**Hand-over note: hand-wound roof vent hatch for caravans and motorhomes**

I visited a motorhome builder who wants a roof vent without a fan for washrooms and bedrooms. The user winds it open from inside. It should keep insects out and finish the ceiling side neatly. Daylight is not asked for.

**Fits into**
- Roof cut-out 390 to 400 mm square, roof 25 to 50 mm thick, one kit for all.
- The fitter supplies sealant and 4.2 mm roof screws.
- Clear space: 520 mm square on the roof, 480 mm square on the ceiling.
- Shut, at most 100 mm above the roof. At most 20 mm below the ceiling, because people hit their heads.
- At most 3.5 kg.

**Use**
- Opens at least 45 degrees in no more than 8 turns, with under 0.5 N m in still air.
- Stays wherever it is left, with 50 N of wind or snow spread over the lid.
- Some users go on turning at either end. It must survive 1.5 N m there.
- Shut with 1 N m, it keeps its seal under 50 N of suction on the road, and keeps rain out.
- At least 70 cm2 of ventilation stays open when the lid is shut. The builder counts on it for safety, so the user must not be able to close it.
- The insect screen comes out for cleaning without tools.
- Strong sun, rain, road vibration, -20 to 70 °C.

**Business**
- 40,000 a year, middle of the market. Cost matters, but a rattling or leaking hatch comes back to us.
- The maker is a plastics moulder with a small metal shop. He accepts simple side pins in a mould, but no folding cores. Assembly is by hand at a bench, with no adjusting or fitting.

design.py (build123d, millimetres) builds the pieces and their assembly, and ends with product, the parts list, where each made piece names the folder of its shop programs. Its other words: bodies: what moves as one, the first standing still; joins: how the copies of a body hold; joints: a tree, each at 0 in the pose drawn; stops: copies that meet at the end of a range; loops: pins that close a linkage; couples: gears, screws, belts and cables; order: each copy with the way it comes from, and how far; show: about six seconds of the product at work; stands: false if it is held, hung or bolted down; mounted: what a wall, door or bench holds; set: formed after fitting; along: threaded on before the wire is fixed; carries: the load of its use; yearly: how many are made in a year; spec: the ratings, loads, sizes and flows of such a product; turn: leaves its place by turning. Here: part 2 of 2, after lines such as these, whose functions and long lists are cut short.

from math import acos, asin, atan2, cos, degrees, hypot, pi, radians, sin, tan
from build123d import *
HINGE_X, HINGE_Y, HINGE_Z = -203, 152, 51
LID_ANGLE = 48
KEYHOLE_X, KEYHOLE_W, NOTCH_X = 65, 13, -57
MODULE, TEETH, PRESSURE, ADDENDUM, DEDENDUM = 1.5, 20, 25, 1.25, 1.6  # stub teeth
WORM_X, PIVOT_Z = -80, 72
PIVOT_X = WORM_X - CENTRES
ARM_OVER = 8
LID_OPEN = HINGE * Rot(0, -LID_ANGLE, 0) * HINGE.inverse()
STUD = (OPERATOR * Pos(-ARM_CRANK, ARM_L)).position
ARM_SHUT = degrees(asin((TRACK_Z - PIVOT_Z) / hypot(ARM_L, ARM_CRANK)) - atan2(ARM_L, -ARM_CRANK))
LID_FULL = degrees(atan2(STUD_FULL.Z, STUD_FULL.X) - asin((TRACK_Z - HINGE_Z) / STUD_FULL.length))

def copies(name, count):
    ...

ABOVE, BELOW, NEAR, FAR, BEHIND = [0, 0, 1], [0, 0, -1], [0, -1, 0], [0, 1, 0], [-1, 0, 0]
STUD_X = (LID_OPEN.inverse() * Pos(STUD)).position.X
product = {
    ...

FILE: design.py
    "bodies": {
        "frame": ["Outer frame-1"],  # set for a 25 mm roof; to 50 mm, the trim sits lower on the same screws
        "lid": ["Lid shell-1", "Lid panel-1", *copies("Panel screw", 4), *copies("Pin", 2), *copies("Pin clip", 2)],
        "arm": ["Lift arm-1", "Follower stud-1"],
        "spindle": ["Worm spindle-1", "Spindle extension-1", "Knob-1", "Spindle screw-1"],  # extension and knob stay in the trim's cup, at any roof's height
    },
    "joins": [
        ["Seal-1", "Outer frame-1", "glue"],  # the foot is bonded to the deck and to both flanks of the rib
        ["Follower stud-1", "Lift arm-1", "stake"],
        *[[clip, pin, "snap"] for clip, pin in zip(copies("Pin clip", 3), copies("Pin", 3))],
        *[["Pin-3", half, "press"] for half in ("Gear case-1", "Gear cover-1")],
        *[[insert, "Outer frame-1", "press"] for insert in copies("Trim insert", 4)],
        ["Insect mesh-1", "Screen frame-1", "glue"],
        ["Screen frame-1", "Inner trim-1", "snap"],
    ],
    "joints": [
        {"name": "knob", "type": "hinge", "on": "frame", "moves": "spindle", "at": [WORM_X, 0, PIVOT_Z], "axis": BELOW,
         "range": [ARM_SHUT * TEETH, ARM_OVER * TEETH]},
        {"name": "arm", "type": "hinge", "on": "frame", "moves": "arm", "at": [PIVOT_X, 0, PIVOT_Z], "axis": NEAR,
         "range": [ARM_SHUT, ARM_OVER]},
        {"name": "lid", "type": "hinge", "on": "frame", "moves": "lid", "at": [HINGE_X, 0, HINGE_Z], "axis": NEAR,
         "range": [-LID_ANGLE, LID_FULL - LID_ANGLE]},
    ],
    "couples": [{"follows": "arm", "drive": "knob", "ratio": 1 / TEETH, "between": ["Lift arm-1", "Worm spindle-1"]}],
    "loops": [{"between": ["lid", "arm"], "type": "slot", "at": list(STUD), "axis": NEAR,
               "along": [cos(radians(LID_ANGLE)), 0, sin(radians(LID_ANGLE))]}],
    "stops": [
        {"joint": "knob", "at": ARM_SHUT * TEETH, "between": ["Lid panel-1", "Outer frame-1"]},
        {"joint": "knob", "at": ARM_OVER * TEETH, "between": ["Follower stud-1", "Lid panel-1"]},
    ],
    "order": [
        {"put": ["Outer frame-1"]},
        {"put": copies("Trim insert", 4), "from": BELOW, "travel": 15},
        {"put": ["Seal-1"], "from": ABOVE, "travel": 20},
        {"group": "arm", "steps": [{"put": ["Lift arm-1"]}, {"put": ["Follower stud-1"], "from": FAR, "travel": 15}]},
        {"group": "operator", "steps": [
            {"put": ["Gear case-1"]},
            {"put": ["Worm spindle-1"], "from": NEAR, "travel": 25},
            {"put": ["@arm"], "from": NEAR, "travel": 25},
            {"put": ["Gear cover-1"], "from": NEAR, "travel": 25},
            {"put": ["Pin-3"], "from": NEAR, "travel": 20},
            {"put": copies("Case screw", 3), "from": NEAR, "travel": 20},
            {"put": ["Pin clip-3"], "from": BEHIND, "travel": 50}]},
        {"put": ["@operator"], "from": BELOW, "travel": 220},
        {"put": copies("Operator screw", 2), "from": BELOW, "travel": 60},
        {"group": "lid", "steps": [
            {"put": ["Lid shell-1"]},
            {"put": ["Lid panel-1"], "from": list(-LID_OPEN.z_axis.direction), "travel": 70},
            {"put": copies("Panel screw", 4), "from": list(-LID_OPEN.z_axis.direction), "travel": 60}]},
        {"put": ["@lid"], "turn": {"at": list(STUD), "axis": FAR, "angle": LID_ANGLE}, "path": [[STUD_X - KEYHOLE_X, 0, 0], [0, 0, 80]]},
        {"put": ["Pin-1"], "from": NEAR, "travel": 90},
        {"put": ["Pin-2"], "from": FAR, "travel": 90},
        {"put": copies("Pin clip", 2), "path": [list(8 * LID_OPEN.x_axis.direction), [16, 0, 44], [430, 0, 0]]},
        {"group": "screen", "steps": [{"put": ["Screen frame-1"]}, {"put": ["Insect mesh-1"], "from": ABOVE, "travel": 10}]},
        {"group": "trim", "steps": [
            {"put": ["Inner trim-1"]},
            {"put": ["Thrust ring-1"], "from": ABOVE, "travel": 45},
            {"put": ["Spindle extension-1"], "from": ABOVE, "travel": 60},
            {"put": ["Knob-1"], "from": BELOW, "travel": 30},
            {"put": ["Spindle screw-1"], "from": BELOW, "travel": 20}]},
        {"put": ["@trim"], "from": BELOW, "travel": 65},
        {"put": copies("Trim screw", 4), "from": BELOW, "travel": 45},
        {"put": ["@screen"], "from": BELOW, "travel": 15},
    ],
    "show": [
        {"move": {"knob": ARM_SHUT * TEETH}, "seconds": 3},
        {"move": {"knob": ARM_OVER * TEETH}, "seconds": 3},
        {"move": {"knob": 0}, "seconds": 0.5},
    ],
    "carries": [{"on": ["Lid shell-1"], "newtons": 50}],
    "spec": {
        "mates": [["Outer frame-1", "holes 84"]],  # pitch of the roof screws
        "work": [{"drive": "knob", "by": "hand", "out": "lid", "travel": round(LID_FULL)}],
        "loads": [{"joint": "knob", "newton_metres": 1.5}],
        "flows": [  # from above the mesh: to the open hatch's mouth, and through the shut lid's vents to the gap at its skirt
            {"of": "air", "in": [60, -80, 20], "out": [60, -80, 80], "open": {"knob": 0}, "bore": 100},
            {"of": "air", "in": [60, -80, 20], "out": [35, -198, 60], "open": {"knob": ARM_SHUT * TEETH}, "bore": 4}],
    },
    "stands": False,
    "mounted": ["Outer frame-1"],  # by the fitter's 20 roof screws, on sealant
}
